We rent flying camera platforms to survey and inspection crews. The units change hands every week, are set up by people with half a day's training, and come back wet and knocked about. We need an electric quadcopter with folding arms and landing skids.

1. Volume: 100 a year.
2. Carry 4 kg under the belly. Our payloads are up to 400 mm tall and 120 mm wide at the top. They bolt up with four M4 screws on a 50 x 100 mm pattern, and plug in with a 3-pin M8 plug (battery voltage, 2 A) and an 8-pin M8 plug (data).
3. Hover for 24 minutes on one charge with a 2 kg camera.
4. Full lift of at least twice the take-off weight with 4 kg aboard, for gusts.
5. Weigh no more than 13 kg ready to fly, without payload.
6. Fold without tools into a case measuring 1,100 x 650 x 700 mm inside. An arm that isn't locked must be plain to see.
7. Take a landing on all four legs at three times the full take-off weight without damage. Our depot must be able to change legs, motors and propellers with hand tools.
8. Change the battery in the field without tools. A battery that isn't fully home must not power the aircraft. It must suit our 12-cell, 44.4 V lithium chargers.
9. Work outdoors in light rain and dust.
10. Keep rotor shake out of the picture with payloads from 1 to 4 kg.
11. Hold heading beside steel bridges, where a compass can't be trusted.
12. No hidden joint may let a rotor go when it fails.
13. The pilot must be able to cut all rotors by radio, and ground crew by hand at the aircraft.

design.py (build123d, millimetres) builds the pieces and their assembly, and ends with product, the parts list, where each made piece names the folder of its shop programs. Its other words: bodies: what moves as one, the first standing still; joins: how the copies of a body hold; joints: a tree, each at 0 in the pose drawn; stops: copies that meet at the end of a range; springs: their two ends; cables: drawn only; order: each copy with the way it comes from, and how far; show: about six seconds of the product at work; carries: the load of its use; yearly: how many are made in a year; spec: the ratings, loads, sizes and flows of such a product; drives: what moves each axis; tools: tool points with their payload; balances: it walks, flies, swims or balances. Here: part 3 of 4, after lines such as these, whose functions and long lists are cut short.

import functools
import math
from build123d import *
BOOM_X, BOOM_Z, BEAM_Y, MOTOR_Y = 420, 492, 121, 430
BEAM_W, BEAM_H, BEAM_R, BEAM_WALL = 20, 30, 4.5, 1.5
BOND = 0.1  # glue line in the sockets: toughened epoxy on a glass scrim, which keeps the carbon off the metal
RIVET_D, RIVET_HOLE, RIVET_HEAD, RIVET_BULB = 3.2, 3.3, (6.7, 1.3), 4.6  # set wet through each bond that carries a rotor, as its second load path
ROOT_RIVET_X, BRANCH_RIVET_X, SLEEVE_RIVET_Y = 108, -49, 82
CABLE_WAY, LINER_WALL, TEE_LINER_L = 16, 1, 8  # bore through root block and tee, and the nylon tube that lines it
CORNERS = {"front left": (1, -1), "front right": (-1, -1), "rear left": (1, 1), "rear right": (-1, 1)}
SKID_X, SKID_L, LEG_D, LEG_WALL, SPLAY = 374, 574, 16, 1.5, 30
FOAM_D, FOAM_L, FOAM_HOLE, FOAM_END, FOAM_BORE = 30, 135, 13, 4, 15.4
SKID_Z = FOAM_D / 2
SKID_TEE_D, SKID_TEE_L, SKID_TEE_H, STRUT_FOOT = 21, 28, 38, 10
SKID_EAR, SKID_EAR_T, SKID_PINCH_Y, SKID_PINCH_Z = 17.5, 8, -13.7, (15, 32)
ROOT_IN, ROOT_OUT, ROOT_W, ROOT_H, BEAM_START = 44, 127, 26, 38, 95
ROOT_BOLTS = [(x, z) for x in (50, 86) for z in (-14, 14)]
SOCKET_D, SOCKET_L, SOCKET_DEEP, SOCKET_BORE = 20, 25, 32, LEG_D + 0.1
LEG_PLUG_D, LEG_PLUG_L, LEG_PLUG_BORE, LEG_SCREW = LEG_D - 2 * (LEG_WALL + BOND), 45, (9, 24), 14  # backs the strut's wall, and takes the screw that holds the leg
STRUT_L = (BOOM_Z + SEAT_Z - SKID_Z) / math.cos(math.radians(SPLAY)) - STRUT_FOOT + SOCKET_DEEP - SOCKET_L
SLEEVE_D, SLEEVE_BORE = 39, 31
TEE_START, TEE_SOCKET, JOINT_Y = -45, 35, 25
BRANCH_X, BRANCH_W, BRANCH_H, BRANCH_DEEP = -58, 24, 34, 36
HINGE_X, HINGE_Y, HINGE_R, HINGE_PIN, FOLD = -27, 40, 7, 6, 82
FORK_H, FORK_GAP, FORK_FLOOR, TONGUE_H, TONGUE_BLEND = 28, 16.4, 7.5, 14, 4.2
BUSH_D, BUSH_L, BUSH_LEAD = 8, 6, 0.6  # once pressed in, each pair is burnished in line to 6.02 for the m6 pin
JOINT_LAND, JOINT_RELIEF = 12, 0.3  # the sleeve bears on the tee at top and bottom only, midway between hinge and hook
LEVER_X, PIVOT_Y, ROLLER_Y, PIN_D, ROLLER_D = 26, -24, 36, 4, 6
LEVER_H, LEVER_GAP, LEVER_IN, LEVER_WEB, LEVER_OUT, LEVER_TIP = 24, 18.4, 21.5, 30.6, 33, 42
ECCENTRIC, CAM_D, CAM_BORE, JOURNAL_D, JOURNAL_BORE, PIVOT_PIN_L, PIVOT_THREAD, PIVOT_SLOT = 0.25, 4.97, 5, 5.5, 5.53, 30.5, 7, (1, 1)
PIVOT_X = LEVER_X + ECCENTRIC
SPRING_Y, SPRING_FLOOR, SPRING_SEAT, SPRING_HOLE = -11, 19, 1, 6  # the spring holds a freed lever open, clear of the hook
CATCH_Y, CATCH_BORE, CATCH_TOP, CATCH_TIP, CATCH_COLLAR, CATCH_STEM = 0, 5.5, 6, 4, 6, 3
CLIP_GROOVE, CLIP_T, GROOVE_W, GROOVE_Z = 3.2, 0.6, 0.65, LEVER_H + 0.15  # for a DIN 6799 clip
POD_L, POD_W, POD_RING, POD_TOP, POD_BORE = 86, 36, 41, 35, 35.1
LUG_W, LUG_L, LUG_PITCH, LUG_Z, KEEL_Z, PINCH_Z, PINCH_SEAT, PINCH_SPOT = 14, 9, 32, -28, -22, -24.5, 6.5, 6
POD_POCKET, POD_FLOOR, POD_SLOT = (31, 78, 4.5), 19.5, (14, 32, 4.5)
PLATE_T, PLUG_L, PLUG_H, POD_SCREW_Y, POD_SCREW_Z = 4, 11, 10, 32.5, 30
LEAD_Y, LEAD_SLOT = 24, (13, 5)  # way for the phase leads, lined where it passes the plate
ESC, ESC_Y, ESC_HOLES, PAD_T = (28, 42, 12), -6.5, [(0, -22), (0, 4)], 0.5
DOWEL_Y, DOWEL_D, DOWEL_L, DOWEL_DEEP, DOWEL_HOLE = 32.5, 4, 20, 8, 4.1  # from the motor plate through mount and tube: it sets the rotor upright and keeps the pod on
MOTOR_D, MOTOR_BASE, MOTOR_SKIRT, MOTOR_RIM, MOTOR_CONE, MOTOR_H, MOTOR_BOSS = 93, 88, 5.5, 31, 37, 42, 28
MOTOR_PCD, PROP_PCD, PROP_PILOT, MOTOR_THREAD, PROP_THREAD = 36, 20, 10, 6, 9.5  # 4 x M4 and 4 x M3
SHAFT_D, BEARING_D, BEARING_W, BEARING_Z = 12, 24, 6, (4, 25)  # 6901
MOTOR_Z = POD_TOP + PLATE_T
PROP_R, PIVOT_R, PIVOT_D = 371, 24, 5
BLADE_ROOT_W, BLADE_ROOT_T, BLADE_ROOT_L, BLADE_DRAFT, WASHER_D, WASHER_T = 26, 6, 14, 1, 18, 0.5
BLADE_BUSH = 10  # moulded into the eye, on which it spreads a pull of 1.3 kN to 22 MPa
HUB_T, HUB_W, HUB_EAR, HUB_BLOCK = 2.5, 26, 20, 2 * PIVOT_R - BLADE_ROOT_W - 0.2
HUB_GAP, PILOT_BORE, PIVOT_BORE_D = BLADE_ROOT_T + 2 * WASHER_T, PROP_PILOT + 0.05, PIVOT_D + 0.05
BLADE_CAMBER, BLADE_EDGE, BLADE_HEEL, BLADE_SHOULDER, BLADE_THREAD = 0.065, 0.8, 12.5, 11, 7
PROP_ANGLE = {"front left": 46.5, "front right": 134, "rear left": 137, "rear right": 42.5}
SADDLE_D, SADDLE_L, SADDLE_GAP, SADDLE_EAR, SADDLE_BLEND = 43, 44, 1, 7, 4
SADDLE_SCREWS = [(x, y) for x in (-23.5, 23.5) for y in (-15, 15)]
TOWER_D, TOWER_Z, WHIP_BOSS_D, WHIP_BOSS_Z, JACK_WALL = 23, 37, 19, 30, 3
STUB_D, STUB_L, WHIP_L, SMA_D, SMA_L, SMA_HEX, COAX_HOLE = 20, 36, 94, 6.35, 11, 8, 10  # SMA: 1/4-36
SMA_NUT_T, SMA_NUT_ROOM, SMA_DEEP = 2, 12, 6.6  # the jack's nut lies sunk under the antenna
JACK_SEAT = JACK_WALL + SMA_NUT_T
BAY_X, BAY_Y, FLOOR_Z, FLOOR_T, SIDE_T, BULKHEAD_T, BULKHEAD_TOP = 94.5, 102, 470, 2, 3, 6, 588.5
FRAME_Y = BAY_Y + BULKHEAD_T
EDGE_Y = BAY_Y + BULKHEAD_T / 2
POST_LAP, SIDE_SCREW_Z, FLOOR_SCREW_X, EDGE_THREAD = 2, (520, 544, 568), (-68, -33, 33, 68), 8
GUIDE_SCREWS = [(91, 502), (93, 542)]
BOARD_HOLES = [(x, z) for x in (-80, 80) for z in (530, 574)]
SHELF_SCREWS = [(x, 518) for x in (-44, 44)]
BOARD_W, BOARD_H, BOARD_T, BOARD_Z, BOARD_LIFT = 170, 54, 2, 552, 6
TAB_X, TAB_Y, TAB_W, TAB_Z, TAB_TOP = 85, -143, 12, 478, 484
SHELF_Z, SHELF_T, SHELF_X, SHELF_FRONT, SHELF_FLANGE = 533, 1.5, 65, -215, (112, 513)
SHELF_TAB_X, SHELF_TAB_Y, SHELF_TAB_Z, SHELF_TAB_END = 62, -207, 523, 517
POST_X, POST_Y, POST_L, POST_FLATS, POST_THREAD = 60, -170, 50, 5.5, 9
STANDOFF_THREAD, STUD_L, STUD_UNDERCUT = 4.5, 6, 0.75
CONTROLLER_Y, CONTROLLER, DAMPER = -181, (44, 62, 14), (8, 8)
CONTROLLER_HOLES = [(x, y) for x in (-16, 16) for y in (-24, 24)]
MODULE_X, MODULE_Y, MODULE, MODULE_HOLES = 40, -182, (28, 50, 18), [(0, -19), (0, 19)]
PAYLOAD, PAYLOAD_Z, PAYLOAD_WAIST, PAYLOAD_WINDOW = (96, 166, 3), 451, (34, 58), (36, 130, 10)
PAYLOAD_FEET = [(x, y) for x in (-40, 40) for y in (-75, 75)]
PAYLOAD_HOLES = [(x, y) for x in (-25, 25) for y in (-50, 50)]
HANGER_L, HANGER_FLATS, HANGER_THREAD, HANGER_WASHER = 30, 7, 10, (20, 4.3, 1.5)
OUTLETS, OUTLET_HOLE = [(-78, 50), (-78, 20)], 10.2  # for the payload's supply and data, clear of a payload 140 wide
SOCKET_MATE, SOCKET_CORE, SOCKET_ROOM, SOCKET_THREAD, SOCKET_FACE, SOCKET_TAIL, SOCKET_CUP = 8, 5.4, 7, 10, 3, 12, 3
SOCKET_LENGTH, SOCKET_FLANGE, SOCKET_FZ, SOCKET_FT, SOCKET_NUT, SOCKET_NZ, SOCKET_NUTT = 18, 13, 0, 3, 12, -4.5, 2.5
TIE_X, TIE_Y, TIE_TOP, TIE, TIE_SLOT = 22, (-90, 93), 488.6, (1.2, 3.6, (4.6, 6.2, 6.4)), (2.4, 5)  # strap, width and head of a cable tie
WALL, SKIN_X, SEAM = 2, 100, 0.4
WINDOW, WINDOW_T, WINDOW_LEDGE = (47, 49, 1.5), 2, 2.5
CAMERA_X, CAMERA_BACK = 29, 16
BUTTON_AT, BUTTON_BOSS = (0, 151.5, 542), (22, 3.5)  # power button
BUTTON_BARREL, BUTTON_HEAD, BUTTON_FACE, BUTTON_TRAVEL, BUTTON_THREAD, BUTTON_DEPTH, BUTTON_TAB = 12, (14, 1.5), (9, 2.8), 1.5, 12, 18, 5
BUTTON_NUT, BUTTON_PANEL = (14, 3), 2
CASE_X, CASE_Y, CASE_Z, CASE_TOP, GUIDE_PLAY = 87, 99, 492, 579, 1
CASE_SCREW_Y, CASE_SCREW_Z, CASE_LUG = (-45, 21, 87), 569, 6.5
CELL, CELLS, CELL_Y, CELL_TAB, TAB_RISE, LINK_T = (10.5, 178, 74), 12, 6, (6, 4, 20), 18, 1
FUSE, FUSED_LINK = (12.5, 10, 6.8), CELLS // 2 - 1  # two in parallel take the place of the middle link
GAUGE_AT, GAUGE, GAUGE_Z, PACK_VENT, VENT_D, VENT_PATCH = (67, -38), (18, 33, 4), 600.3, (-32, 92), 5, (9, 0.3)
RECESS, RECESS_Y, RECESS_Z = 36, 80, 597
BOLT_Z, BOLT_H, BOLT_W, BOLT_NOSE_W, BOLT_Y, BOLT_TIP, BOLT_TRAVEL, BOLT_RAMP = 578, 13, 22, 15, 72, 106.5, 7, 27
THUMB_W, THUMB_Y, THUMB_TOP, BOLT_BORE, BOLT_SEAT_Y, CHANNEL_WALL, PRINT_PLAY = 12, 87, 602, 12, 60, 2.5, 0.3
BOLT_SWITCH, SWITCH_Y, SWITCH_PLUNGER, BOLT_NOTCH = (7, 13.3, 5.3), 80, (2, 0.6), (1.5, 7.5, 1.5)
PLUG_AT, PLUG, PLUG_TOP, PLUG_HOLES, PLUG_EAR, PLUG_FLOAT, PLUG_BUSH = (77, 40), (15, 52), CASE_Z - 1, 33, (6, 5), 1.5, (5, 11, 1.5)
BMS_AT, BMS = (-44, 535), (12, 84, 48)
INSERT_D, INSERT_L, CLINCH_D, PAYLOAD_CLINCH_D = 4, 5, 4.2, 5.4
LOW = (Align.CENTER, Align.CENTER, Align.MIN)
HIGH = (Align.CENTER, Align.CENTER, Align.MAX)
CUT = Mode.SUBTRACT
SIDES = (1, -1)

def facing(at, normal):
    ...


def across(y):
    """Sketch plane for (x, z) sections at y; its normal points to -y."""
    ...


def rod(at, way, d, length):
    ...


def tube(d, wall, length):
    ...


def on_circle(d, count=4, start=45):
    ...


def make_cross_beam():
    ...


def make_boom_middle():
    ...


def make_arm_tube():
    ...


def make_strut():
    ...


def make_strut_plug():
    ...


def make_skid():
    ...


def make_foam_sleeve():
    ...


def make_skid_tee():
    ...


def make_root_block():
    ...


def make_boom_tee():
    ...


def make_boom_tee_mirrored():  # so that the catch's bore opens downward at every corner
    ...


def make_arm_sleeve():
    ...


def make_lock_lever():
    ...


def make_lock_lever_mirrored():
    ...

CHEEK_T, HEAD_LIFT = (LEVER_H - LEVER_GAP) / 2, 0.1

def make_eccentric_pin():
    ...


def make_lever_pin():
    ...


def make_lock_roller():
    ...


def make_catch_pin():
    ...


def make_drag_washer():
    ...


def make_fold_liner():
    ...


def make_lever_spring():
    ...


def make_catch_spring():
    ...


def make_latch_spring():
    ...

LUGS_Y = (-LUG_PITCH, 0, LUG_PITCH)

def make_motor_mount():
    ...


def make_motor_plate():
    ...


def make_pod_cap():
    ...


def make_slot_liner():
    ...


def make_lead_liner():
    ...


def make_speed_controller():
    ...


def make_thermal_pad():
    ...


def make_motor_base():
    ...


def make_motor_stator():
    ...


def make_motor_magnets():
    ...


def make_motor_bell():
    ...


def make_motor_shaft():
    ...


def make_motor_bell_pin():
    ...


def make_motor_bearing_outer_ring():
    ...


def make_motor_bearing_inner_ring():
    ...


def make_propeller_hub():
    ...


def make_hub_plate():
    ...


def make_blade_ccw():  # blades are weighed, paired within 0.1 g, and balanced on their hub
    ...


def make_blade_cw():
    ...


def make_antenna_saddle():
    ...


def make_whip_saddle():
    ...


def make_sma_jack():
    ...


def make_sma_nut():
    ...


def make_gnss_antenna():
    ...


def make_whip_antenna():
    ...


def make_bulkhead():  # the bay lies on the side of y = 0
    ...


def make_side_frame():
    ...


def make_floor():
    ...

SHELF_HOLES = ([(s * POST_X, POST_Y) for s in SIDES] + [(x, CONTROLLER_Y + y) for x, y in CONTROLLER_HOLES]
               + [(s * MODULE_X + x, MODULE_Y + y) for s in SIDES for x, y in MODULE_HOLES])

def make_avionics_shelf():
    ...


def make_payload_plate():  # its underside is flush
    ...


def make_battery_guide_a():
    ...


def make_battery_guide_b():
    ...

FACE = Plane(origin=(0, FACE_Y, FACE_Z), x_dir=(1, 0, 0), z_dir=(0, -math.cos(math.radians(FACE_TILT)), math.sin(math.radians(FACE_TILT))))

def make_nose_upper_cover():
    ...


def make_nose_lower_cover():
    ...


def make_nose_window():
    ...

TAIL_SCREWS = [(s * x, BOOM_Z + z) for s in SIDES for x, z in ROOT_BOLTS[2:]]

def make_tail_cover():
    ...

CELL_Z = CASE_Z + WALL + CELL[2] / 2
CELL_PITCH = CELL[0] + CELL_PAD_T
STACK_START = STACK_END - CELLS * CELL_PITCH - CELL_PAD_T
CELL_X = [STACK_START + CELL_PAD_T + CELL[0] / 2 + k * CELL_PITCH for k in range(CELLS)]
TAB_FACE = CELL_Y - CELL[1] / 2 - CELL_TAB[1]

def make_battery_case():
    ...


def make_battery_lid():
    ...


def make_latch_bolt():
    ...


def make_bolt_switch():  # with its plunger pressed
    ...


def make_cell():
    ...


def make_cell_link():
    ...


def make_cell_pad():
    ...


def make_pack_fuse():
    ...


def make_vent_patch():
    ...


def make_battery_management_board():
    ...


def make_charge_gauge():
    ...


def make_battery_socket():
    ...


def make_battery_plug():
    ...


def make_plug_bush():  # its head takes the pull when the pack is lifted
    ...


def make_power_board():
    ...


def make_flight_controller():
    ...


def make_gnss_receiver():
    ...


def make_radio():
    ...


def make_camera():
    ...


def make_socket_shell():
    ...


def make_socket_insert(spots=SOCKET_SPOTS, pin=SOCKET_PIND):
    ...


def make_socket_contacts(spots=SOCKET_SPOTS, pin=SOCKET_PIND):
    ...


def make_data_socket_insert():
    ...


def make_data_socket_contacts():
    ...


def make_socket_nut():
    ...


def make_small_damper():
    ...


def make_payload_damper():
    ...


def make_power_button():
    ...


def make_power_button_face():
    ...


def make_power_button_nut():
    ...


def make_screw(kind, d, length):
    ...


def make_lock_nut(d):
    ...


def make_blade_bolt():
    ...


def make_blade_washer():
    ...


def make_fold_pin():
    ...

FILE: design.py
def make_fold_bush():
    with BuildPart() as bush:
        Cylinder(BUSH_D / 2, BUSH_L, align=LOW)
        chamfer(bush.edges().filter_by(GeomType.CIRCLE), BUSH_LEAD, BUSH_LEAD * math.tan(math.radians(20)), reference=bush.faces().filter_by(GeomType.CYLINDER)[0])
        Cylinder(HINGE_PIN / 2, 3 * BUSH_L, mode=CUT)
        chamfer(bush.edges().filter_by(GeomType.CIRCLE).filter_by(lambda e: abs(e.radius - HINGE_PIN / 2) < 0.01), 0.2)
        with Locations((0, -BUSH_D / 2, 0)):
            Box(0.1 + 0.008 * BUSH_D, BUSH_D, 3 * BUSH_L, mode=CUT)  # the strip's joint
    return bush.part


def make_blade_bush():
    with BuildPart() as bush:
        Cylinder(BLADE_BUSH / 2, BLADE_ROOT_T)
        Cylinder(PIVOT_BORE_D / 2, BLADE_ROOT_T, mode=CUT)
    return bush.part


def make_pod_dowel():
    with BuildPart() as dowel:
        Cylinder(DOWEL_D / 2, DOWEL_L, align=LOW)
        chamfer(dowel.edges().filter_by(GeomType.CIRCLE), 0.4)
    return dowel.part


def rivet(grip):
    """A sealed blind rivet, as set."""
    (head, crown), shank, bulb = RIVET_HEAD, RIVET_D / 2, RIVET_BULB / 2
    with BuildPart() as piece:
        with BuildSketch(Plane.XZ):
            with BuildLine():
                Polyline((head / 2, 0.4), (head / 2, 0), (shank, 0), (shank, -grip), (bulb, -grip - 0.3), (bulb, -grip - 1.6), (1, -grip - RIVET_D), (0, -grip - RIVET_D),
                         (0, 0), (1, 0), (1, crown))
                RadiusArc((1, crown), (head / 2, 0.4), head)
            make_face()
        revolve(axis=Axis.Z)
    return piece.part


def make_root_rivet():
    return rivet((ROOT_W - BEAM_W) / 2 + BEAM_WALL)


def make_joint_rivet():
    return rivet((BRANCH_W - BEAM_W) / 2 + BEAM_WALL)


def make_pin_clip():
    with BuildPart() as clip:
        with BuildSketch():
            Circle(3.5)
            Circle(CLIP_GROOVE / 2, mode=CUT)
            Rectangle(4, 2.7, align=(Align.MIN, Align.CENTER), mode=CUT)
        extrude(amount=CLIP_T)
    return clip.part


def make_root_bush():
    return tube(CABLE_WAY - BOND, LINER_WALL, BEAM_START - ROOT_IN + 2)


def make_tee_bush():
    return tube(CABLE_WAY - BOND, LINER_WALL, TEE_LINER_L)

def make_cable_tie():
    strap, width, head = TIE
    height = TIE_TOP - FLOOR_Z + FLOOR_T
    with BuildPart() as tie:
        with BuildSketch(Plane.XZ):
            with Locations((0, height / 2)):
                RectangleRounded(2 * (TIE_X + strap), height + 2 * strap, strap + 0.4)
                RectangleRounded(2 * TIE_X, height, 0.4, mode=CUT)
        extrude(amount=width / 2, both=True)
        with Locations((TIE_X + head[0] / 2, 0, height / 2)):
            Box(*head)
    return tie.part


def make_insert():
    with BuildPart() as insert:
        Cylinder(INSERT_D / 2, INSERT_L, align=HIGH)
        Cylinder(1.5, INSERT_L, align=HIGH, mode=CUT)
    return insert.part


def make_clinch_nut():
    with BuildPart() as nut:
        Cylinder(3.15, 1.5, align=LOW)
        Cylinder(CLINCH_D / 2, 0.9, align=HIGH)
        Cylinder(1.5, 4, mode=CUT)
    return nut.part


def make_payload_nut():
    with BuildPart() as nut:
        Cylinder(3.95, 2, align=LOW)
        Cylinder(PAYLOAD_CLINCH_D / 2, 0.9, align=HIGH)
        Cylinder(2, 4, mode=CUT)
    return nut.part


def make_payload_hanger():
    with BuildPart() as post:
        with BuildSketch():
            RegularPolygon(HANGER_FLATS / 2, 6, major_radius=False)
        extrude(amount=HANGER_L)
        add([rod((0, 0, 0), (0, 0, 1), 4, HANGER_THREAD), rod((0, 0, HANGER_L), (0, 0, -1), 4, HANGER_THREAD)], mode=CUT)
    return post.part


def make_hanger_washer():
    outer, bore, thick = HANGER_WASHER
    return tube(outer, (outer - bore) / 2, thick)


def make_board_standoff():
    with BuildPart() as standoff:
        Cylinder(0.59 * POST_FLATS, BOARD_LIFT, align=LOW)
        chamfer(standoff.edges().filter_by(GeomType.CIRCLE), 0.08 * POST_FLATS)
        with BuildSketch():
            RegularPolygon(POST_FLATS / 2, 6, major_radius=False, rotation=30)
        extrude(amount=BOARD_LIFT, mode=Mode.INTERSECT)
        add(rod((0, 0, BOARD_LIFT), (0, 0, -1), 3, STANDOFF_THREAD), mode=CUT)
        add([rod((0, 0, 0), (0, 0, -1), 2.35, STUD_UNDERCUT), rod((0, 0, -STUD_UNDERCUT), (0, 0, -1), 3, STUD_L - STUD_UNDERCUT)])
        chamfer(standoff.edges().group_by(Axis.Z)[0], 0.3)
    return standoff.part


def make_cover_post():
    with BuildPart() as post:
        with BuildSketch():
            RegularPolygon(POST_FLATS / 2, 6, major_radius=False)
        extrude(amount=POST_L)
        add([rod((0, 0, 0), (0, 0, 1), 3, POST_THREAD), rod((0, 0, POST_L), (0, 0, -1), 3, POST_THREAD)], mode=CUT)
    return post.part


# ---------------------------------------------------------------- where things stand
UP, DOWN = (0, 0, 1), (0, 0, -1)
SIGNS = list(CORNERS.values())
FOLDS = [Plane((sx * BOOM_X, sy * BEAM_Y, BOOM_Z), (sx, 0, 0), (0, 0, sx * sy)).location for sx, sy in SIGNS]
HANDS = [sx * sy for sx, sy in SIGNS]  # -1 where a fold lies upside down, and takes the mirrored tee and lever
PLAIN_FOLDS, MIRRORED_FOLDS = ([fold for fold, hand in zip(FOLDS, HANDS) if hand == s] for s in SIDES)
CATCHES = [fold * facing((LEVER_X, CATCH_Y, -hand * LEVER_GAP / 2), (0, 0, hand)) for fold, hand in zip(FOLDS, HANDS)]
ROOTS = [Location((0, sy * BEAM_Y, BOOM_Z), (0, 0, 90 - 90 * sx)) for sx, sy in SIGNS]
PODS = [Location((sx * BOOM_X, sy * MOTOR_Y, BOOM_Z), (0, 0, 90 - 90 * sy)) for sx, sy in SIGNS]
MOTORS = [pod * Pos(0, 0, MOTOR_Z) for pod in PODS]
ROTORS = [Location((sx * BOOM_X, sy * MOTOR_Y, BOOM_Z + MOTOR_Z), (0, 0, PROP_ANGLE[name])) for name, (sx, sy) in CORNERS.items()]
HUBS = [rotor * Pos(0, 0, MOTOR_H) for rotor in ROTORS]
PIVOTS = [hub * Rot(0, 0, a) * Pos(PIVOT_R, 0, 0) for hub in HUBS for a in (0, 180)]
BLADES = [pivot * Pos(0, 0, HUB_T + HUB_GAP / 2) for pivot in PIVOTS]
LEGS = [Location((sx * SKID_X, sy * BEAM_Y, SKID_Z), (0, -sx * SPLAY, 0)) for sx, sy in SIGNS]
PINS = [Pos(sx * (BOOM_X + LEVER_X), sy * (BEAM_Y + ROLLER_Y), BOOM_Z + LEVER_H / 2) for sx, sy in SIGNS]
ECCENTRICS = [Location((sx * (BOOM_X + PIVOT_X), sy * (BEAM_Y + PIVOT_Y), BOOM_Z + LEVER_H / 2 + HEAD_LIFT), (0, 0, 90 - 90 * sx)) for sx, sy in SIGNS]
JOINT_RIVETS = [place for fold in FOLDS for place in (*(fold * facing((BRANCH_RIVET_X, s * BRANCH_W / 2, 0), (0, s, 0)) for s in SIDES),
                                                      fold * facing((-SLEEVE_D / 2, SLEEVE_RIVET_Y, 0), (-1, 0, 0)))]
STRUT_TOPS = [leg * Pos(0, 0, STRUT_FOOT + STRUT_L) for leg in LEGS]
MASTS = [Pos(s * BOOM_X, 0, BOOM_Z) for s in SIDES]
WHIPS = [mast * Rot(0, 180, 0) for mast in MASTS]
JACKS = [mast * Pos(0, 0, TOWER_Z) for mast in MASTS] + [whip * Pos(0, 0, WHIP_BOSS_Z) for whip in WHIPS]
BULKHEADS = [Rot(0, 0, a) * Pos(0, BAY_Y, 0) for a in (180, 0)]
SIDE_FRAMES = [Plane((s * BAY_X, 0, 0), (0, s, 0), (s, 0, 0)).location for s in SIDES]
BOARD = Plane((0, FRAME_Y + BOARD_LIFT, BOARD_Z), (-1, 0, 0), (0, 1, 0)).location
CAMERA = FACE.location * Pos(0, 0, -CAMERA_BACK)
OUTLET, DATA_OUTLET = (facing((x, y, FLOOR_Z - FLOOR_T), DOWN) for x, y in OUTLETS)
BUTTON = facing(BUTTON_AT, (0, 1, 0))
HANGERS = [Pos(x, y, PAYLOAD_Z + PAYLOAD[2]) for x, y in PAYLOAD_FEET]
SHELF_UNDER = SHELF_Z - SHELF_T
TABS = [(s, s * x, y, z, t) for x, y, z, t in ((TAB_X, TAB_Y, TAB_Z, FLOOR_T), (SHELF_TAB_X, SHELF_TAB_Y, SHELF_TAB_Z, SHELF_T)) for s in SIDES]
LINKS = [across(TAB_FACE).location * Pos(x + CELL_PITCH / 2, CELL_Z - TAB_RISE * (-1) ** k, 0) for k, x in enumerate(CELL_X[:-1])]
PLAIN_LINKS = [k for k in range(CELLS - 1) if k != FUSED_LINK]
CASE_SCREWS = [facing((s * CASE_X, y, CASE_SCREW_Z), (s, 0, 0)) for s in SIDES for y in CASE_SCREW_Y]
SCREWS = {"Root screw": ("ISO10642", 4, 16), "Side screw": ("ISO10642", 3, 10), "Guide screw": ("ISO10642", 3, 8), "Floor screw": ("ISO7380", 3, 8),
          "Pinch screw": ("ISO4762", 3, 12), "Pod screw": ("ISO7380", 3, 8), "Motor screw": ("ISO10642", 4, 8), "Controller screw": ("ISO4762", 2.5, 16),
          "Hub screw": ("ISO7380", 3, 20), "Skid screw": ("ISO4762", 3, 14), "Saddle screw": ("ISO7380", 3, 20), "Shelf screw": ("ISO7380", 3, 6),
          "Avionics screw": ("ISO7380", 3, 6), "Board screw": ("ISO7380", 3, 6), "Nose screw": ("ISO7380", 3, 8), "Canopy screw": ("ISO7380", 3, 8),
          "Camera screw": ("ISO7380", 3, 8), "Tail screw": ("ISO4762", 4, 12), "Damper screw": ("ISO7380", 4, 8), "Case screw": ("ISO10642", 3, 8),
          "Socket screw": ("ISO10642", 3, 8), "Plug screw": ("ISO7380", 3, 8), "Hanger screw": ("ISO10642", 4, 10), "Leg screw": ("ISO7380", 3, 20)}


def placed(piece, places):
    return [place * piece for place in places]


def screws(name, places):
    return placed(make_screw(*SCREWS[name]), places)


if __name__ == "__main__":
    assembly = Compound(children=[
        Pos(0, 0, FLOOR_Z - FLOOR_T) * make_floor(),  # Floor-1
        *placed(make_bulkhead(), BULKHEADS),  # Bulkhead
        *placed(make_side_frame(), SIDE_FRAMES),  # Side frame
        *placed(make_battery_guide_a(), [Rot(0, 0, a) for a in (0, 180)]),  # Battery guide A
        *placed(make_battery_guide_b(), [Rot(0, 0, a) for a in (180, 0)]),  # Battery guide B
        *placed(make_insert(), [side * Pos(s * y, z, 0) for side in SIDE_FRAMES for s in SIDES for y, z in GUIDE_SCREWS]),  # Guide insert
        *screws("Guide screw", [side * Pos(s * y, z, SIDE_T) for side in SIDE_FRAMES for s in SIDES for y, z in GUIDE_SCREWS]),  # Guide screw
        *screws("Side screw", [side * Pos(s * EDGE_Y, z, SIDE_T) for side in SIDE_FRAMES for s in SIDES for z in SIDE_SCREW_Z]),  # Side screw
        *screws("Floor screw", [facing((x, s * EDGE_Y, FLOOR_Z - FLOOR_T), DOWN) for s in SIDES for x in FLOOR_SCREW_X]),  # Floor screw
        *placed(make_root_block(), ROOTS),  # Root block
        *screws("Root screw", [facing((sx * x, sy * BAY_Y, BOOM_Z + z), (0, -sy, 0)) for sx, sy in SIGNS for x, z in ROOT_BOLTS]),  # Root screw
        *placed(make_cross_beam(), [root * Pos(BEAM_START, 0, 0) for root in ROOTS]),  # Cross beam
        *placed(make_boom_middle(), MASTS),  # Boom middle
        *placed(make_boom_tee(), PLAIN_FOLDS),  # Boom tee
        *placed(make_boom_tee_mirrored(), MIRRORED_FOLDS),  # Boom tee mirrored
        *placed(make_root_rivet(), [root * facing((ROOT_RIVET_X, s * ROOT_W / 2, 0), (0, s, 0)) for root in ROOTS for s in SIDES]),  # Root rivet
        *placed(make_joint_rivet(), JOINT_RIVETS),  # Joint rivet
        *placed(make_fold_liner(), [fold * facing((0, y, 0), (0, s, 0)) for fold in FOLDS for y, s in ((JOINT_Y, -1), (JOINT_Y + JOINT_RELIEF, 1))]),  # Fold liner
        *placed(make_root_bush(), [root * facing((ROOT_IN - 1, 0, 0), (1, 0, 0)) for root in ROOTS]),  # Root bush
        *placed(make_tee_bush(), [fold * facing((BRANCH_X + BRANCH_DEEP - 1, 0, 0), (1, 0, 0)) for fold in FOLDS]),  # Tee bush
        *placed(make_arm_sleeve(), FOLDS),  # Arm sleeve
        *placed(make_lock_lever(), PLAIN_FOLDS),  # Lock lever
        *placed(make_lock_lever_mirrored(), MIRRORED_FOLDS),  # Lock lever mirrored
        *placed(make_fold_pin(), [fold * Pos(HINGE_X, HINGE_Y, -FORK_H / 2) for fold in FOLDS]),  # Fold pin
        *placed(make_fold_bush(), [fold * Location((HINGE_X, HINGE_Y, s * TONGUE_H / 2 - BUSH_L * (s > 0)), (0, 0, 90)) for fold in FOLDS for s in SIDES]),  # Fold bush
        *placed(make_drag_washer(), [fold * facing((HINGE_X, HINGE_Y, s * TONGUE_H / 2), (0, 0, s)) for fold in FOLDS for s in SIDES]),  # Drag washer
        *placed(make_eccentric_pin(), ECCENTRICS),  # Eccentric pin
        *placed(make_lock_nut(4), [pin * facing((0, 0, -HEAD_LIFT - LEVER_H), DOWN) for pin in ECCENTRICS]),  # Eccentric nut
        *placed(make_lever_pin(), PINS),  # Lever pin
        *placed(make_pin_clip(), [pin * Pos(0, 0, -GROOVE_Z - (GROOVE_W + CLIP_T) / 2) * Rot(0, 0, 180 * (pin.position.X > 0)) for pin in PINS]),  # Pin clip
        *placed(make_lock_roller(), [fold * Pos(LEVER_X, ROLLER_Y, 0) for fold in FOLDS]),  # Lock roller
        *placed(make_lever_spring(), [fold * facing((SPRING_FLOOR, SPRING_Y, 0), (1, 0, 0)) for fold in FOLDS]),  # Lever spring
        *placed(make_catch_pin(), CATCHES),  # Catch pin
        *placed(make_catch_spring(), [catch * Pos(0, 0, CATCH_COLLAR) for catch in CATCHES]),  # Catch spring
        *placed(make_arm_tube(), PODS),  # Arm tube
        *placed(make_motor_mount(), PODS),  # Motor mount
        *screws("Pinch screw", [pod * facing((PINCH_SEAT, y, PINCH_Z), (1, 0, 0)) for pod in PODS for y in LUGS_Y]),  # Pinch screw
        *placed(make_pod_cap(), [pod * facing((0, POD_L / 2, 0), (0, 1, 0)) for pod in PODS]),  # Pod cap
        *placed(make_motor_plate(), [pod * Pos(0, 0, POD_TOP) for pod in PODS]),  # Motor plate
        *placed(make_pod_dowel(), [pod * facing((0, DOWEL_Y, POD_TOP - PLUG_H + DOWEL_DEEP), DOWN) for pod in PODS]),  # Pod dowel
        *placed(make_slot_liner(), [pod * Pos(0, 0, POD_FLOOR) for pod in PODS]),  # Slot liner
        *placed(make_lead_liner(), [motor * Pos(0, LEAD_Y, -BOND) for motor in MOTORS]),  # Lead liner
        *screws("Pod screw", [pod * facing((s * POD_W / 2, t * POD_SCREW_Y, POD_SCREW_Z), (s, 0, 0)) for pod in PODS for s in SIDES for t in SIDES]),  # Pod screw
        *screws("Motor screw", [pod * facing((x, y, POD_TOP), DOWN) for pod in PODS for x, y in on_circle(MOTOR_PCD)]),  # Motor screw
        *placed(make_thermal_pad(), [pod * Pos(0, 0, POD_TOP) for pod in PODS]),  # Thermal pad
        *placed(make_speed_controller(), [pod * Pos(0, 0, POD_TOP - PAD_T) for pod in PODS]),  # Speed controller
        *screws("Controller screw", [pod * facing((x, y, POD_TOP - PAD_T - ESC[2]), DOWN) for pod in PODS for x, y in ESC_HOLES]),  # Controller screw
        *placed(make_motor_base(), MOTORS),  # Motor base
        *placed(make_motor_stator(), MOTORS),  # Motor stator
        *placed(make_motor_bearing_outer_ring(), [motor * Pos(0, 0, z) for motor in MOTORS for z in BEARING_Z]),  # Motor bearing outer ring
        *placed(make_motor_bearing_inner_ring(), [motor * Pos(0, 0, z) for motor in MOTORS for z in BEARING_Z]),  # Motor bearing inner ring
        *placed(make_motor_shaft(), ROTORS),  # Motor shaft
        *placed(make_motor_bell_pin(), ROTORS),  # Motor bell pin
        *placed(make_motor_magnets(), ROTORS),  # Motor magnets
        *placed(make_motor_bell(), ROTORS),  # Motor bell
        *placed(make_propeller_hub(), HUBS),  # Propeller hub
        *placed(make_hub_plate(), [hub * Pos(0, 0, HUB_T + HUB_GAP) for hub in HUBS]),  # Hub plate
        *screws("Hub screw", [hub * Pos(x, y, 2 * HUB_T + HUB_GAP) for hub in HUBS for x, y in on_circle(PROP_PCD)]),  # Hub screw
        *placed(make_blade_cw(), BLADES[:2] + BLADES[6:]),  # Propeller blade CW
        *placed(make_blade_ccw(), BLADES[2:6]),  # Propeller blade CCW
        *placed(make_blade_bush(), BLADES),  # Blade bush
        *placed(make_blade_washer(), [pivot * Pos(0, 0, z) for pivot in PIVOTS for z in (HUB_T, HUB_T + HUB_GAP - WASHER_T)]),  # Blade washer
        *placed(make_blade_bolt(), [pivot * Pos(0, 0, 2 * HUB_T + HUB_GAP) for pivot in PIVOTS]),  # Blade bolt
        *placed(make_lock_nut(4), [pivot * Rot(180, 0, 0) for pivot in PIVOTS]),  # Blade nut
        *placed(make_strut(), [leg * Pos(0, 0, STRUT_FOOT) for leg in LEGS]),  # Strut
        *placed(make_strut_plug(), STRUT_TOPS),  # Strut plug
        *screws("Leg screw", [top * facing((0, SOCKET_D / 2, -LEG_SCREW), (0, 1, 0)) for top in STRUT_TOPS]),  # Leg screw
        *placed(make_skid_tee(), LEGS),  # Skid tee
        *screws("Skid screw", [leg * facing((SKID_EAR_T / 2, SKID_PINCH_Y, z), (1, 0, 0)) for leg in LEGS for z in SKID_PINCH_Z]),  # Skid screw
        *placed(make_lock_nut(3), [leg * facing((-SKID_EAR_T / 2, SKID_PINCH_Y, z), (-1, 0, 0)) for leg in LEGS for z in SKID_PINCH_Z]),  # Skid nut
        *placed(make_skid(), [facing((s * SKID_X, FOAM_END - SKID_L / 2, SKID_Z), (0, 1, 0)) for s in SIDES]),  # Skid
        *placed(make_foam_sleeve(), [facing((sx * SKID_X, sy * (SKID_L / 2 - FOAM_L), SKID_Z), (0, sy, 0)) for sx, sy in SIGNS]),  # Foam sleeve
        *placed(make_antenna_saddle(), MASTS),  # Antenna saddle
        *placed(make_whip_saddle(), WHIPS),  # Whip saddle
        *placed(make_lock_nut(3), [whip * Pos(x, y, SADDLE_EAR) for whip in WHIPS for x, y in SADDLE_SCREWS]),  # Saddle nut
        *screws("Saddle screw", [mast * Pos(x, y, SADDLE_EAR) for mast in MASTS for x, y in SADDLE_SCREWS]),  # Saddle screw
        *placed(make_sma_jack(), [top * Pos(0, 0, -JACK_SEAT) for top in JACKS]),  # SMA jack
        *placed(make_sma_nut(), JACKS),  # SMA nut
        *placed(make_gnss_antenna(), [mast * Pos(0, 0, TOWER_Z) for mast in MASTS]),  # GNSS antenna
        *placed(make_whip_antenna(), [whip * Pos(0, 0, WHIP_BOSS_Z) for whip in WHIPS]),  # Whip antenna
        Pos(0, 0, SHELF_UNDER) * make_avionics_shelf(),  # Avionics shelf-1
        *screws("Shelf screw", [facing((x, -FRAME_Y - SHELF_T, z), (0, -1, 0)) for x, z in SHELF_SCREWS]),  # Shelf screw
        *placed(make_clinch_nut(), [facing((x - s * t, y, z), (-s, 0, 0)) for s, x, y, z, t in TABS]),  # Clinch nut
        *placed(make_cover_post(), [Pos(s * POST_X, POST_Y, SHELF_Z) for s in SIDES]),  # Cover post
        *placed(make_small_damper(), [Pos(x, CONTROLLER_Y + y, SHELF_Z) for x, y in CONTROLLER_HOLES]),  # Controller damper
        Pos(0, CONTROLLER_Y, SHELF_Z + DAMPER[1]) * make_flight_controller(),  # Flight controller-1
        Pos(MODULE_X, MODULE_Y, SHELF_Z) * make_gnss_receiver(),  # GNSS receiver-1
        Pos(-MODULE_X, MODULE_Y, SHELF_Z) * make_radio(),  # Radio-1
        *screws("Avionics screw", [facing((x, y, SHELF_UNDER), DOWN) for x, y in SHELF_HOLES]),  # Avionics screw
        *placed(make_board_standoff(), [facing((x, FRAME_Y, z), (0, 1, 0)) for x, z in BOARD_HOLES]),  # Board standoff
        BOARD * make_power_board(),  # Power board-1
        *screws("Board screw", [facing((x, FRAME_Y + BOARD_LIFT + BOARD_T, z), (0, 1, 0)) for x, z in BOARD_HOLES]),  # Board screw
        *placed(make_plug_bush(), [Pos(PLUG_AT[0], PLUG_AT[1] + s * PLUG_HOLES, FLOOR_Z) for s in SIDES]),  # Plug bush
        Pos(*PLUG_AT, FLOOR_Z) * make_battery_plug(),  # Battery plug-1
        *placed(make_cable_tie(), [Pos(0, y, FLOOR_Z - FLOOR_T) for y in TIE_Y]),  # Cable tie
        *screws("Plug screw", [facing((PLUG_AT[0], PLUG_AT[1] + s * PLUG_HOLES, FLOOR_Z - FLOOR_T), DOWN) for s in SIDES]),  # Plug screw
        OUTLET * make_socket_shell(),  # Payload socket-1
        OUTLET * make_socket_insert(),  # Payload socket insert-1
        OUTLET * make_socket_contacts(),  # Payload socket contacts-1
        OUTLET * make_socket_nut(),  # Payload socket nut-1
        DATA_OUTLET * make_socket_shell(),  # Data socket-1
        DATA_OUTLET * make_data_socket_insert(),  # Data socket insert-1
        DATA_OUTLET * make_data_socket_contacts(),  # Data socket contacts-1
        DATA_OUTLET * make_socket_nut(),  # Data socket nut-1
        *placed(make_payload_damper(), [Pos(x, y, FLOOR_Z) for x, y in PAYLOAD_FEET]),  # Payload damper
        Pos(0, 0, PAYLOAD_Z) * make_payload_plate(),  # Payload plate-1
        *placed(make_payload_nut(), [Pos(x, y, PAYLOAD_Z + PAYLOAD[2]) for x, y in PAYLOAD_HOLES]),  # Payload nut
        *placed(make_payload_hanger(), HANGERS),  # Payload hanger
        *screws("Hanger screw", [facing((x, y, PAYLOAD_Z), DOWN) for x, y in PAYLOAD_FEET]),  # Hanger screw
        *placed(make_hanger_washer(), [hanger * Pos(0, 0, HANGER_L) for hanger in HANGERS]),  # Hanger washer
        *screws("Damper screw", [hanger * Pos(0, 0, HANGER_L + HANGER_WASHER[2]) for hanger in HANGERS]),  # Damper screw
        Location() * make_nose_lower_cover(),  # Nose lower cover-1
        *screws("Nose screw", [facing((x + s * 4, y, z), (s, 0, 0)) for s, x, y, z, t in TABS]),  # Nose screw
        Location() * make_nose_upper_cover(),  # Nose upper cover-1
        *screws("Canopy screw", [Pos(s * POST_X, POST_Y, SHELF_Z + POST_L + 3) for s in SIDES]),  # Canopy screw
        FACE.location * Pos(0, 0, -WINDOW_T) * make_nose_window(),  # Nose window-1
        CAMERA * make_camera(),  # Camera-1
        *placed(make_insert(), [CAMERA * facing((s * CAMERA_X, 0, 0), DOWN) for s in SIDES]),  # Camera insert
        *screws("Camera screw", [CAMERA * facing((s * CAMERA_X, 0, -2.5), DOWN) for s in SIDES]),  # Camera screw
        Location() * make_tail_cover(),  # Tail cover-1
        BUTTON * make_power_button(),  # Power button-1
        BUTTON * make_power_button_face(),  # Power button face-1
        BUTTON * Pos(0, 0, BUTTON_PANEL - BUTTON_BOSS[1]) * make_power_button_nut(),  # Power button nut-1
        *screws("Tail screw", [facing((x, BEAM_Y + ROOT_W / 2 + 3, z), (0, 1, 0)) for x, z in TAIL_SCREWS]),  # Tail screw
        Location() * make_battery_case(),  # Battery case-1
        Location() * make_battery_lid(),  # Battery lid-1
        *placed(make_insert(), [screw * Pos(0, 0, -WALL - 0.1) for screw in CASE_SCREWS]),  # Lid insert
        *screws("Case screw", CASE_SCREWS),  # Case screw
        *placed(make_cell(), [Pos(x, CELL_Y, CELL_Z) * Rot(0, 180 * (k % 2), 0) for k, x in enumerate(CELL_X)]),  # Cell
        *placed(make_cell_link(), [LINKS[k] for k in PLAIN_LINKS]),  # Cell link
        *placed(make_pack_fuse(), [LINKS[FUSED_LINK] * Pos(0, s * (FUSE[1] / 2 + 0.1), 0) for s in SIDES]),  # Pack fuse
        *placed(make_cell_pad(), [Plane((STACK_START + k * CELL_PITCH, CELL_Y, CELL_Z), (0, 1, 0), (1, 0, 0)).location for k in range(CELLS + 1)]),  # Cell pad
        Pos(*PACK_VENT, RECESS_Z) * make_vent_patch(),  # Vent patch-1
        Pos(CASE_X - WALL - BMS[0] / 2, *BMS_AT) * make_battery_management_board(),  # Battery management board-1
        Pos(*PLUG_AT, CASE_Z + WALL) * make_battery_socket(),  # Battery socket-1
        *screws("Socket screw", [facing((PLUG_AT[0], PLUG_AT[1] + s * PLUG_HOLES, CASE_Z), DOWN) for s in SIDES]),  # Socket screw
        Pos(*GAUGE_AT, GAUGE_Z) * make_charge_gauge(),  # Charge gauge-1
        Location() * make_latch_bolt(),  # Latch bolt-1
        Pos(BOLT_W / 2 + SWITCH_PLUNGER[1], SWITCH_Y, BOLT_Z) * make_bolt_switch(),  # Bolt switch-1
        facing((0, BOLT_SEAT_Y, BOLT_Z), (0, 1, 0)) * make_latch_spring(),  # Latch spring-1
    ])

# ---------------------------------------------------------------- product
def copies(name, count, first=1):
    return [f"{name}-{k}" for k in range(first, first + count)]


def share(name, corner, each=1):
    """The copies of a piece that belong to one corner."""
    return copies(name, each, corner * each + 1)


def spot(place, *at):
    return [round(v, 3) for v in (place * Pos(*at)).position]


def way(place, *vector):
    return [round(v, 5) for v in (place * Pos(*vector)).position - place.position]


def put(names, towards=UP, travel=30, **more):
    return {"put": [names] if isinstance(names, str) else names, "from": list(towards), "travel": travel, **more}


def made(folder, material, finish, **more):
    return {"folder": folder, "material": material, "finish": finish, **more}


def bought(name, material, finish, grams, *threads):
    return {"bought": name, "material": material, "finish": finish, "grams": grams, **({"threads": list(threads)} if threads else {})}


def thread(d, start, end, male=False):
    return {"male": male, "d": d, "pitch": {2.5: 0.45, 3: 0.5, 4: 0.7, SMA_D: 0.706, SOCKET_MATE: 1, SOCKET_THREAD: 0.75, BUTTON_BARREL: 0.75}[d], "from": list(start), "to": list(end)}


def cable(d, finish, *runs):
    """A cable along a line of (body, point) corners, each rounded to a little over three diameters."""
    points = [Vector(p) for _, p in runs]
    legs = [(b - a).normalized() for a, b in zip(points, points[1:])]
    through = [(runs[0][0], points[0], legs[0])]
    for (body, _), p, before, after in zip(runs[1:], points[1:], legs, legs[1:]):
        back = 3.2 * d * math.tan(math.radians(before.get_angle(after)) / 2)
        through += [(body, p - before * back, before), (body, p + after * back, after)] if back > 0.1 else [(body, p, after)]
    through.append((runs[-1][0], points[-1], legs[-1]))
    return {"d": d, "finish": finish, "through": [[body, [round(v, 2) for v in p], [round(v, 3) for v in t]] for body, p, t in through]}


def on(body, *points):
    return [(body, p) for p in points]


ANODISED, NYLON, CARBON, STEEL = "#232324 anodised", "#222223 plastic", "#1d1d1e plastic", "stainless steel"
AL6061, AL7075, AL5052, STAINLESS = "aluminium 6061-T6", "aluminium 7075-T6", "aluminium 5052-H32", "stainless steel 303"
MOTOR = "brushless outrunner motor 8412, 95 KV, 36N42P, 50 V 32 A, sensorless, special order with headed shaft and pinned bell"
M8_SOCKET = "circular connector M8 A, 3 pins, panel, front mount, 60 V, 3 A"
M8_DATA = "circular connector M8 A, 8 pins, panel, front mount, 30 V, 1.5 A"
PACK_CONNECTOR = "blind-mate connector, 2 blades 200 A and 6 signal pins, with guide pins"
PUSH_BUTTON = "panel push button 12 mm, momentary, flush, 2 A"
SPRING_STEEL, HARD_STAINLESS = "stainless steel 304", "stainless steel 420"
DAMPER_THREADS = [thread(3, (0, 0, 0), (0, 0, 5.5)), thread(3, (0, 0, DAMPER[1]), (0, 0, DAMPER[1] + 5), True)]
pieces = {
    "Floor": made("floor", AL5052, ANODISED),
    "Side frame": made("side_frame", AL6061, ANODISED),
    "Avionics shelf": made("avionics_shelf", AL5052, ANODISED),
    "Payload plate": made("payload_plate", AL5052, ANODISED),
    "Bulkhead": made("bulkhead", AL6061, ANODISED),
    "Root block": made("root_block", AL7075, ANODISED),
    "Boom tee": made("boom_tee", AL7075, ANODISED),
    "Boom tee mirrored": made("boom_tee_mirrored", AL7075, ANODISED),
    "Arm sleeve": made("arm_sleeve", AL7075, ANODISED),
    "Lock lever": made("lock_lever", AL7075, ANODISED),
    "Lock lever mirrored": made("lock_lever_mirrored", AL7075, ANODISED),
    "Eccentric pin": made("eccentric_pin", STAINLESS, STEEL, threads=[thread(PIN_D, (0, 0, -PIVOT_PIN_L), (0, 0, PIVOT_THREAD - PIVOT_PIN_L), True)]),
    "Drag washer": made("drag_washer", "rubber EPDM", "black rubber"),
    "Fold liner": made("fold_liner", "PA12", NYLON),
    "Slot liner": made("slot_liner", "PA12", NYLON),
    "Lead liner": made("lead_liner", "PA12", NYLON),
    "Strut plug": made("strut_plug", AL6061, ANODISED),
    "Lever pin": made("lever_pin", STAINLESS, STEEL),
    "Lock roller": made("lock_roller", HARD_STAINLESS, STEEL),
    "Catch pin": made("catch_pin", STAINLESS, STEEL),
    "Lever spring": made("lever_spring", SPRING_STEEL, STEEL),
    "Catch spring": made("catch_spring", SPRING_STEEL, STEEL),
    "Latch spring": made("latch_spring", SPRING_STEEL, STEEL),
    "Motor mount": made("motor_mount", AL6061, ANODISED),
    "Motor plate": made("motor_plate", AL6061, "#4a4a4c anodised"),

    "Pod cap": made("pod_cap", "PC", "#38383a plastic"),
    "Propeller hub": made("propeller_hub", AL7075, ANODISED),
    "Hub plate": made("hub_plate", AL7075, ANODISED),
    "Propeller blade CW": made("blade_cw", "PA6-GF30", "#3a3a3b plastic"),
    "Propeller blade CCW": made("blade_ccw", "PA6-GF30", "#3a3a3b plastic"),
    "Skid tee": made("skid_tee", "PA12", NYLON),
    "Antenna saddle": made("antenna_saddle", "PA12", NYLON),
    "Whip saddle": made("whip_saddle", "PA12", NYLON),
    "Battery guide A": made("battery_guide_a", "PA12", NYLON),
    "Battery guide B": made("battery_guide_b", "PA12", NYLON),
    "Nose upper cover": made("nose_upper_cover", "PA12", "#2c2c2d plastic"),
    "Nose lower cover": made("nose_lower_cover", "PA12", NYLON),
    "Tail cover": made("tail_cover", "PA12", "#2c2c2d plastic"),
    "Nose window": made("nose_window", "acrylic", "#8e8e90 plastic"),  # clear, with a mirror tint that the camera sees through
    "Battery case": made("battery_case", "PA12", "#2c2c2d plastic"),
    "Battery lid": made("battery_lid", "PA12", NYLON),
    "Latch bolt": made("latch_bolt", "PA12", NYLON),
    "Cell link": made("cell_link", "copper", "tin"),
    "Cell pad": made("cell_pad", "foam", "#303031 plastic"),
    "Power board": made("power_board", "FR4", "green"),
    "Cross beam": bought("carbon fibre tube 20 x 30 x 1.5, cut to length and drilled", "carbon fibre", CARBON, 62),
    "Boom middle": bought("carbon fibre tube 35 x 32, cut to length and drilled", "carbon fibre", CARBON, 54),
    "Arm tube": bought("carbon fibre tube 35 x 32 with an outer glass ply, cut to length, slotted and drilled", "carbon fibre", CARBON, 74),
    "Strut": bought("carbon fibre tube 16 x 13, cut to 515 and drilled", "carbon fibre", CARBON, 55),
    "Skid": bought("carbon fibre tube 16 x 13, cut to 566", "carbon fibre", CARBON, 60),
    "Foam sleeve": bought("EVA foam skid sleeve for 16 tube, 30 x 135", "foam", "#303031 plastic", 8),
    "Motor base": bought(MOTOR, "aluminium 7075", ANODISED, 52, *[thread(4, (x, y, 0), (x, y, MOTOR_THREAD)) for x, y in on_circle(MOTOR_PCD)]),
    "Motor stator": bought(MOTOR, "copper on silicon steel", "copper", 135),
    "Motor bell": bought(MOTOR, "aluminium and steel", "#2c2c2d paint", 72, *[thread(3, (x, y, MOTOR_H), (x, y, MOTOR_H - PROP_THREAD)) for x, y in on_circle(PROP_PCD)]),
    "Motor magnets": bought(MOTOR, "NdFeB", "nickel", 36),
    "Motor shaft": bought(MOTOR, "stainless steel", STEEL, 18),
    "Motor bell pin": bought(MOTOR, "stainless steel", STEEL, 1.4),
    "Motor bearing outer ring": bought(MOTOR, "bearing steel", STEEL, 7),
    "Motor bearing inner ring": bought(MOTOR, "bearing steel", STEEL, 3),
    "Speed controller": bought("brushless speed controller 60 A, 14S, 100 V transistors, current limit, CAN, potted", "FR4 and aluminium", "black plastic", 36),
    "Thermal pad": made("thermal_pad", "silicone", "#7f8fa0 plastic"),
    "Blade bolt": bought("low-head shoulder screw 5 x 11, M4, 12.9", "alloy steel 12.9", "blackened steel", 3,
                         thread(4, (0, 0, -BLADE_SHOULDER), (0, 0, -BLADE_SHOULDER - BLADE_THREAD), True)),
    "Blade washer": bought("ptfe washer 5.2 x 18 x 0.5", "PTFE", "#3a3a3b plastic", 0.25),
    "Blade bush": bought("knurled bush 5.05 x 10 x 6 for moulding in, brass", "brass", "brass", 3),
    **{name: {"bought": "ISO10511 M4", "finish": "blackened steel"} for name in ("Blade nut", "Eccentric nut")},
    **{name: {**bought("sealed blind rivet 3.2 x 8, dome, stainless, grip 3 to 5", "stainless steel", "blackened steel", 0.8), "set": True} for name in ("Root rivet", "Joint rivet")},
    "Pod dowel": {"bought": f"ISO2338 {DOWEL_D}x{DOWEL_L}", "material": "stainless steel", "finish": STEEL},
    **{name: {"bought": "ISO10511 M3", "finish": "blackened steel"} for name in ("Skid nut", "Saddle nut")},
    "Fold pin": bought(f"dowel pin ISO 8734 {HINGE_PIN} m6 x {FORK_H}, hardened and ground", "stainless steel 420", STEEL, 6.2),
    "Fold bush": bought("wrapped composite bush 6 x 8 x 6", "mild steel strip with sintered bronze and PTFE lining", "tin-plated steel", 0.99),
    **{name: bought("nylon tube 16 x 14, cut to length", "PA12", "black plastic", grams) for name, grams in (("Root bush", 2.5), ("Tee bush", 0.4))},
    "Cable tie": {**bought("cable tie 3.6 x 200, nylon, 180 N", "pa66", "black plastic", 0.96), "flexible": True},  # drawn round the leads as they lie spread
    "Pin clip": {"bought": "DIN6799 3.2", "material": "stainless steel", "finish": STEEL},
    "Clinch nut": {"bought": "CLINCH M3"},
    "Payload nut": {"bought": "CLINCH M4"},
    **{name: {"bought": "INSERT M3x5"} for name in ("Guide insert", "Camera insert", "Lid insert")},
    **{name: {"bought": f"{kind} M{d}x{length}", "material": "stainless steel" + ", with thread lock" * (name not in ("Skid screw", "Saddle screw")), "finish": "blackened steel"}
       for name, (kind, d, length) in SCREWS.items()},  # skid and saddle screws take lock nuts instead
    "Board standoff": bought("male-female hexagon standoff M3 x 6 + 6, 5.5 across flats, brass", "brass", "brass", 1.41,
                             thread(3, (0, 0, -STUD_UNDERCUT), (0, 0, -STUD_L), True), thread(3, (0, 0, BOARD_LIFT), (0, 0, BOARD_LIFT - STANDOFF_THREAD))),
    "Cover post": bought("hexagon standoff M3 x 50, female-female, 5.5 across flats, aluminium", "aluminium", ANODISED, 3.3,
                         thread(3, (0, 0, 0), (0, 0, POST_THREAD)), thread(3, (0, 0, POST_L), (0, 0, POST_L - POST_THREAD))),
    "SMA jack": bought("SMA bulkhead jack for RG316, 50 ohm", "brass", "brass", 3, thread(SMA_D, (0, 0, 0), (0, 0, SMA_L), True)),
    "SMA nut": bought("panel nut 1/4-36, 8 across flats, with lock washer", "brass", "brass", 0.5, thread(SMA_D, (0, 0, 0), (0, 0, -SMA_NUT_T))),
    "GNSS antenna": bought("helical GNSS antenna L1 L2, SMA", "ABS", "#141415 plastic", 14, thread(SMA_D, (0, 0, 0), (0, 0, SMA_DEEP))),
    "Whip antenna": bought("whip antenna 2.4 GHz, SMA", "TPE over brass", "#48484a plastic", 7, thread(SMA_D, (0, 0, 0), (0, 0, SMA_DEEP))),
    "Flight controller": bought("flight controller with two inertial sensors and barometer, CAN, 12 V 3 W", "plastic case", "#d06a1c plastic", 75,
                                *[thread(3, (x, y, 0), (x, y, 7)) for x, y in CONTROLLER_HOLES]),
    "GNSS receiver": bought("dual-antenna RTK GNSS receiver, 12 V 1 W", "aluminium case", "plain aluminium", 35, *[thread(3, (x, y, 0), (x, y, 8)) for x, y in MODULE_HOLES]),
    "Radio": bought("control and video radio 2.4 GHz with kill channel, 12 V 4 W", "aluminium case", "#24467a paint", 45, *[thread(3, (x, y, 0), (x, y, 8)) for x, y in MODULE_HOLES]),
    "Camera": bought("forward camera module, 12 V 1.5 W", "plastic case", "#55565a plastic", 28),
    "Controller damper": bought("silicone vibration damper 8 x 8, M3 male-female", "silicone with steel ends", "#3060b0 plastic", 1.2, *DAMPER_THREADS),
    "Payload damper": bought("hollow silicone damping ball 24 x 14, 4 N/mm, for a hole of 16", "silicone", "black rubber", 3),
    "Payload hanger": bought("hexagon standoff M4 x 30, female-female, 7 across flats, aluminium", "aluminium", ANODISED, 2.8,
                             thread(4, (0, 0, 0), (0, 0, HANGER_THREAD)), thread(4, (0, 0, HANGER_L), (0, 0, HANGER_L - HANGER_THREAD))),
    "Hanger washer": bought("mudguard washer 4.3 x 20 x 1.5", "stainless steel", STEEL, 3.5),
    **{name: piece for socket, kind in (("Payload socket", M8_SOCKET), ("Data socket", M8_DATA)) for name, piece in {
        socket: bought(kind, "brass, nickel plated", "nickel", 5, thread(SOCKET_THREAD, (0, 0, -SOCKET_TAIL), (0, 0, 0), True),
                       thread(SOCKET_MATE, (0, 0, SOCKET_FACE - SOCKET_ROOM), (0, 0, SOCKET_FACE))),
        f"{socket} insert": bought(kind, "pa66", "black plastic", 0.7),
        f"{socket} contacts": bought(kind, "brass, gold plated", "gold", 0.45),
        f"{socket} nut": bought(kind, "brass, nickel plated", "nickel", 1, thread(SOCKET_THREAD, (0, 0, SOCKET_NZ), (0, 0, SOCKET_NZ + SOCKET_NUTT)))}.items()},
    "Power button": bought(PUSH_BUTTON, "stainless steel 304", STEEL, 5, thread(BUTTON_BARREL, (0, 0, 0), (0, 0, -BUTTON_THREAD), True)),
    "Power button face": bought(PUSH_BUTTON, "stainless steel 304", STEEL, 0.8),
    "Power button nut": bought(PUSH_BUTTON, "nickel brass", "nickel", 1.1, thread(BUTTON_BARREL, (0, 0, -BUTTON_PANEL), (0, 0, -BUTTON_PANEL - BUTTON_NUT[1]))),
    "Cell": bought("lithium polymer pouch cell 3.7 V 16 Ah, 15 C", "foil pouch", "plain aluminium", 305),
    "Battery management board": bought("protection and balancing board 12S 200 A with thermistor, pack switch, precharge and CAN", "FR4 and aluminium", "#1f5a36 plastic", 95),
    "Pack fuse": bought("solder-on fuse 100 A 75 V DC, 12.5 x 10 x 6.8", "PPA and copper", "black plastic", 2.5),
    "Vent patch": bought("self-adhesive membrane vent, 9 across", "PET", "#202021 plastic", 0.03),  # a PTFE membrane on the polyester ring that sticks
    "Charge gauge": bought("charge gauge display 18 x 33", "glass and FR4", "#5c5c5e plastic", 5),
    "Bolt switch": bought("sealed subminiature switch with plunger, normally open, 13.3 x 5.3 x 7", "PBT and copper", "black plastic", 1),
    "Battery socket": bought(f"{PACK_CONNECTOR}, socket", "PBT and copper", "#c9a21c plastic", 44, *[thread(3, (0, s * PLUG_HOLES, 0), (0, s * PLUG_HOLES, 8)) for s in SIDES]),
    "Battery plug": bought(f"{PACK_CONNECTOR}, floating plug", "PBT and copper", "#c9a21c plastic", 46),
    "Plug bush": bought(f"{PACK_CONNECTOR}, floating plug", "stainless steel", STEEL, 1.4, thread(3, (0, 0, 0), (0, 0, PLUG_EAR[1] + PLUG_BUSH[2]))),
}

BLADE_NAMES = [copies("Propeller blade CW", 2), copies("Propeller blade CCW", 2), copies("Propeller blade CCW", 2, 3), copies("Propeller blade CW", 2, 3)]
TEES, LEVERS = ([f"{piece}{' mirrored' * (hand < 0)}-{HANDS[:k + 1].count(hand)}" for k, hand in enumerate(HANDS)] for piece in ("Boom tee", "Lock lever"))
bodies, joints, joins, stops, springs, drives, cables = {"frame": []}, [], [], [], [], [], []
fold_steps, pod_steps, unlock, stow, spin = [], [], {}, {}, {}
BOARD_FACE = FRAME_Y + BOARD_LIFT + BOARD_T
PORT_Y, PORT_Z = CONTROLLER_Y + CONTROLLER[1] / 2 - 3, SHELF_Z + DAMPER[1] + 7.5
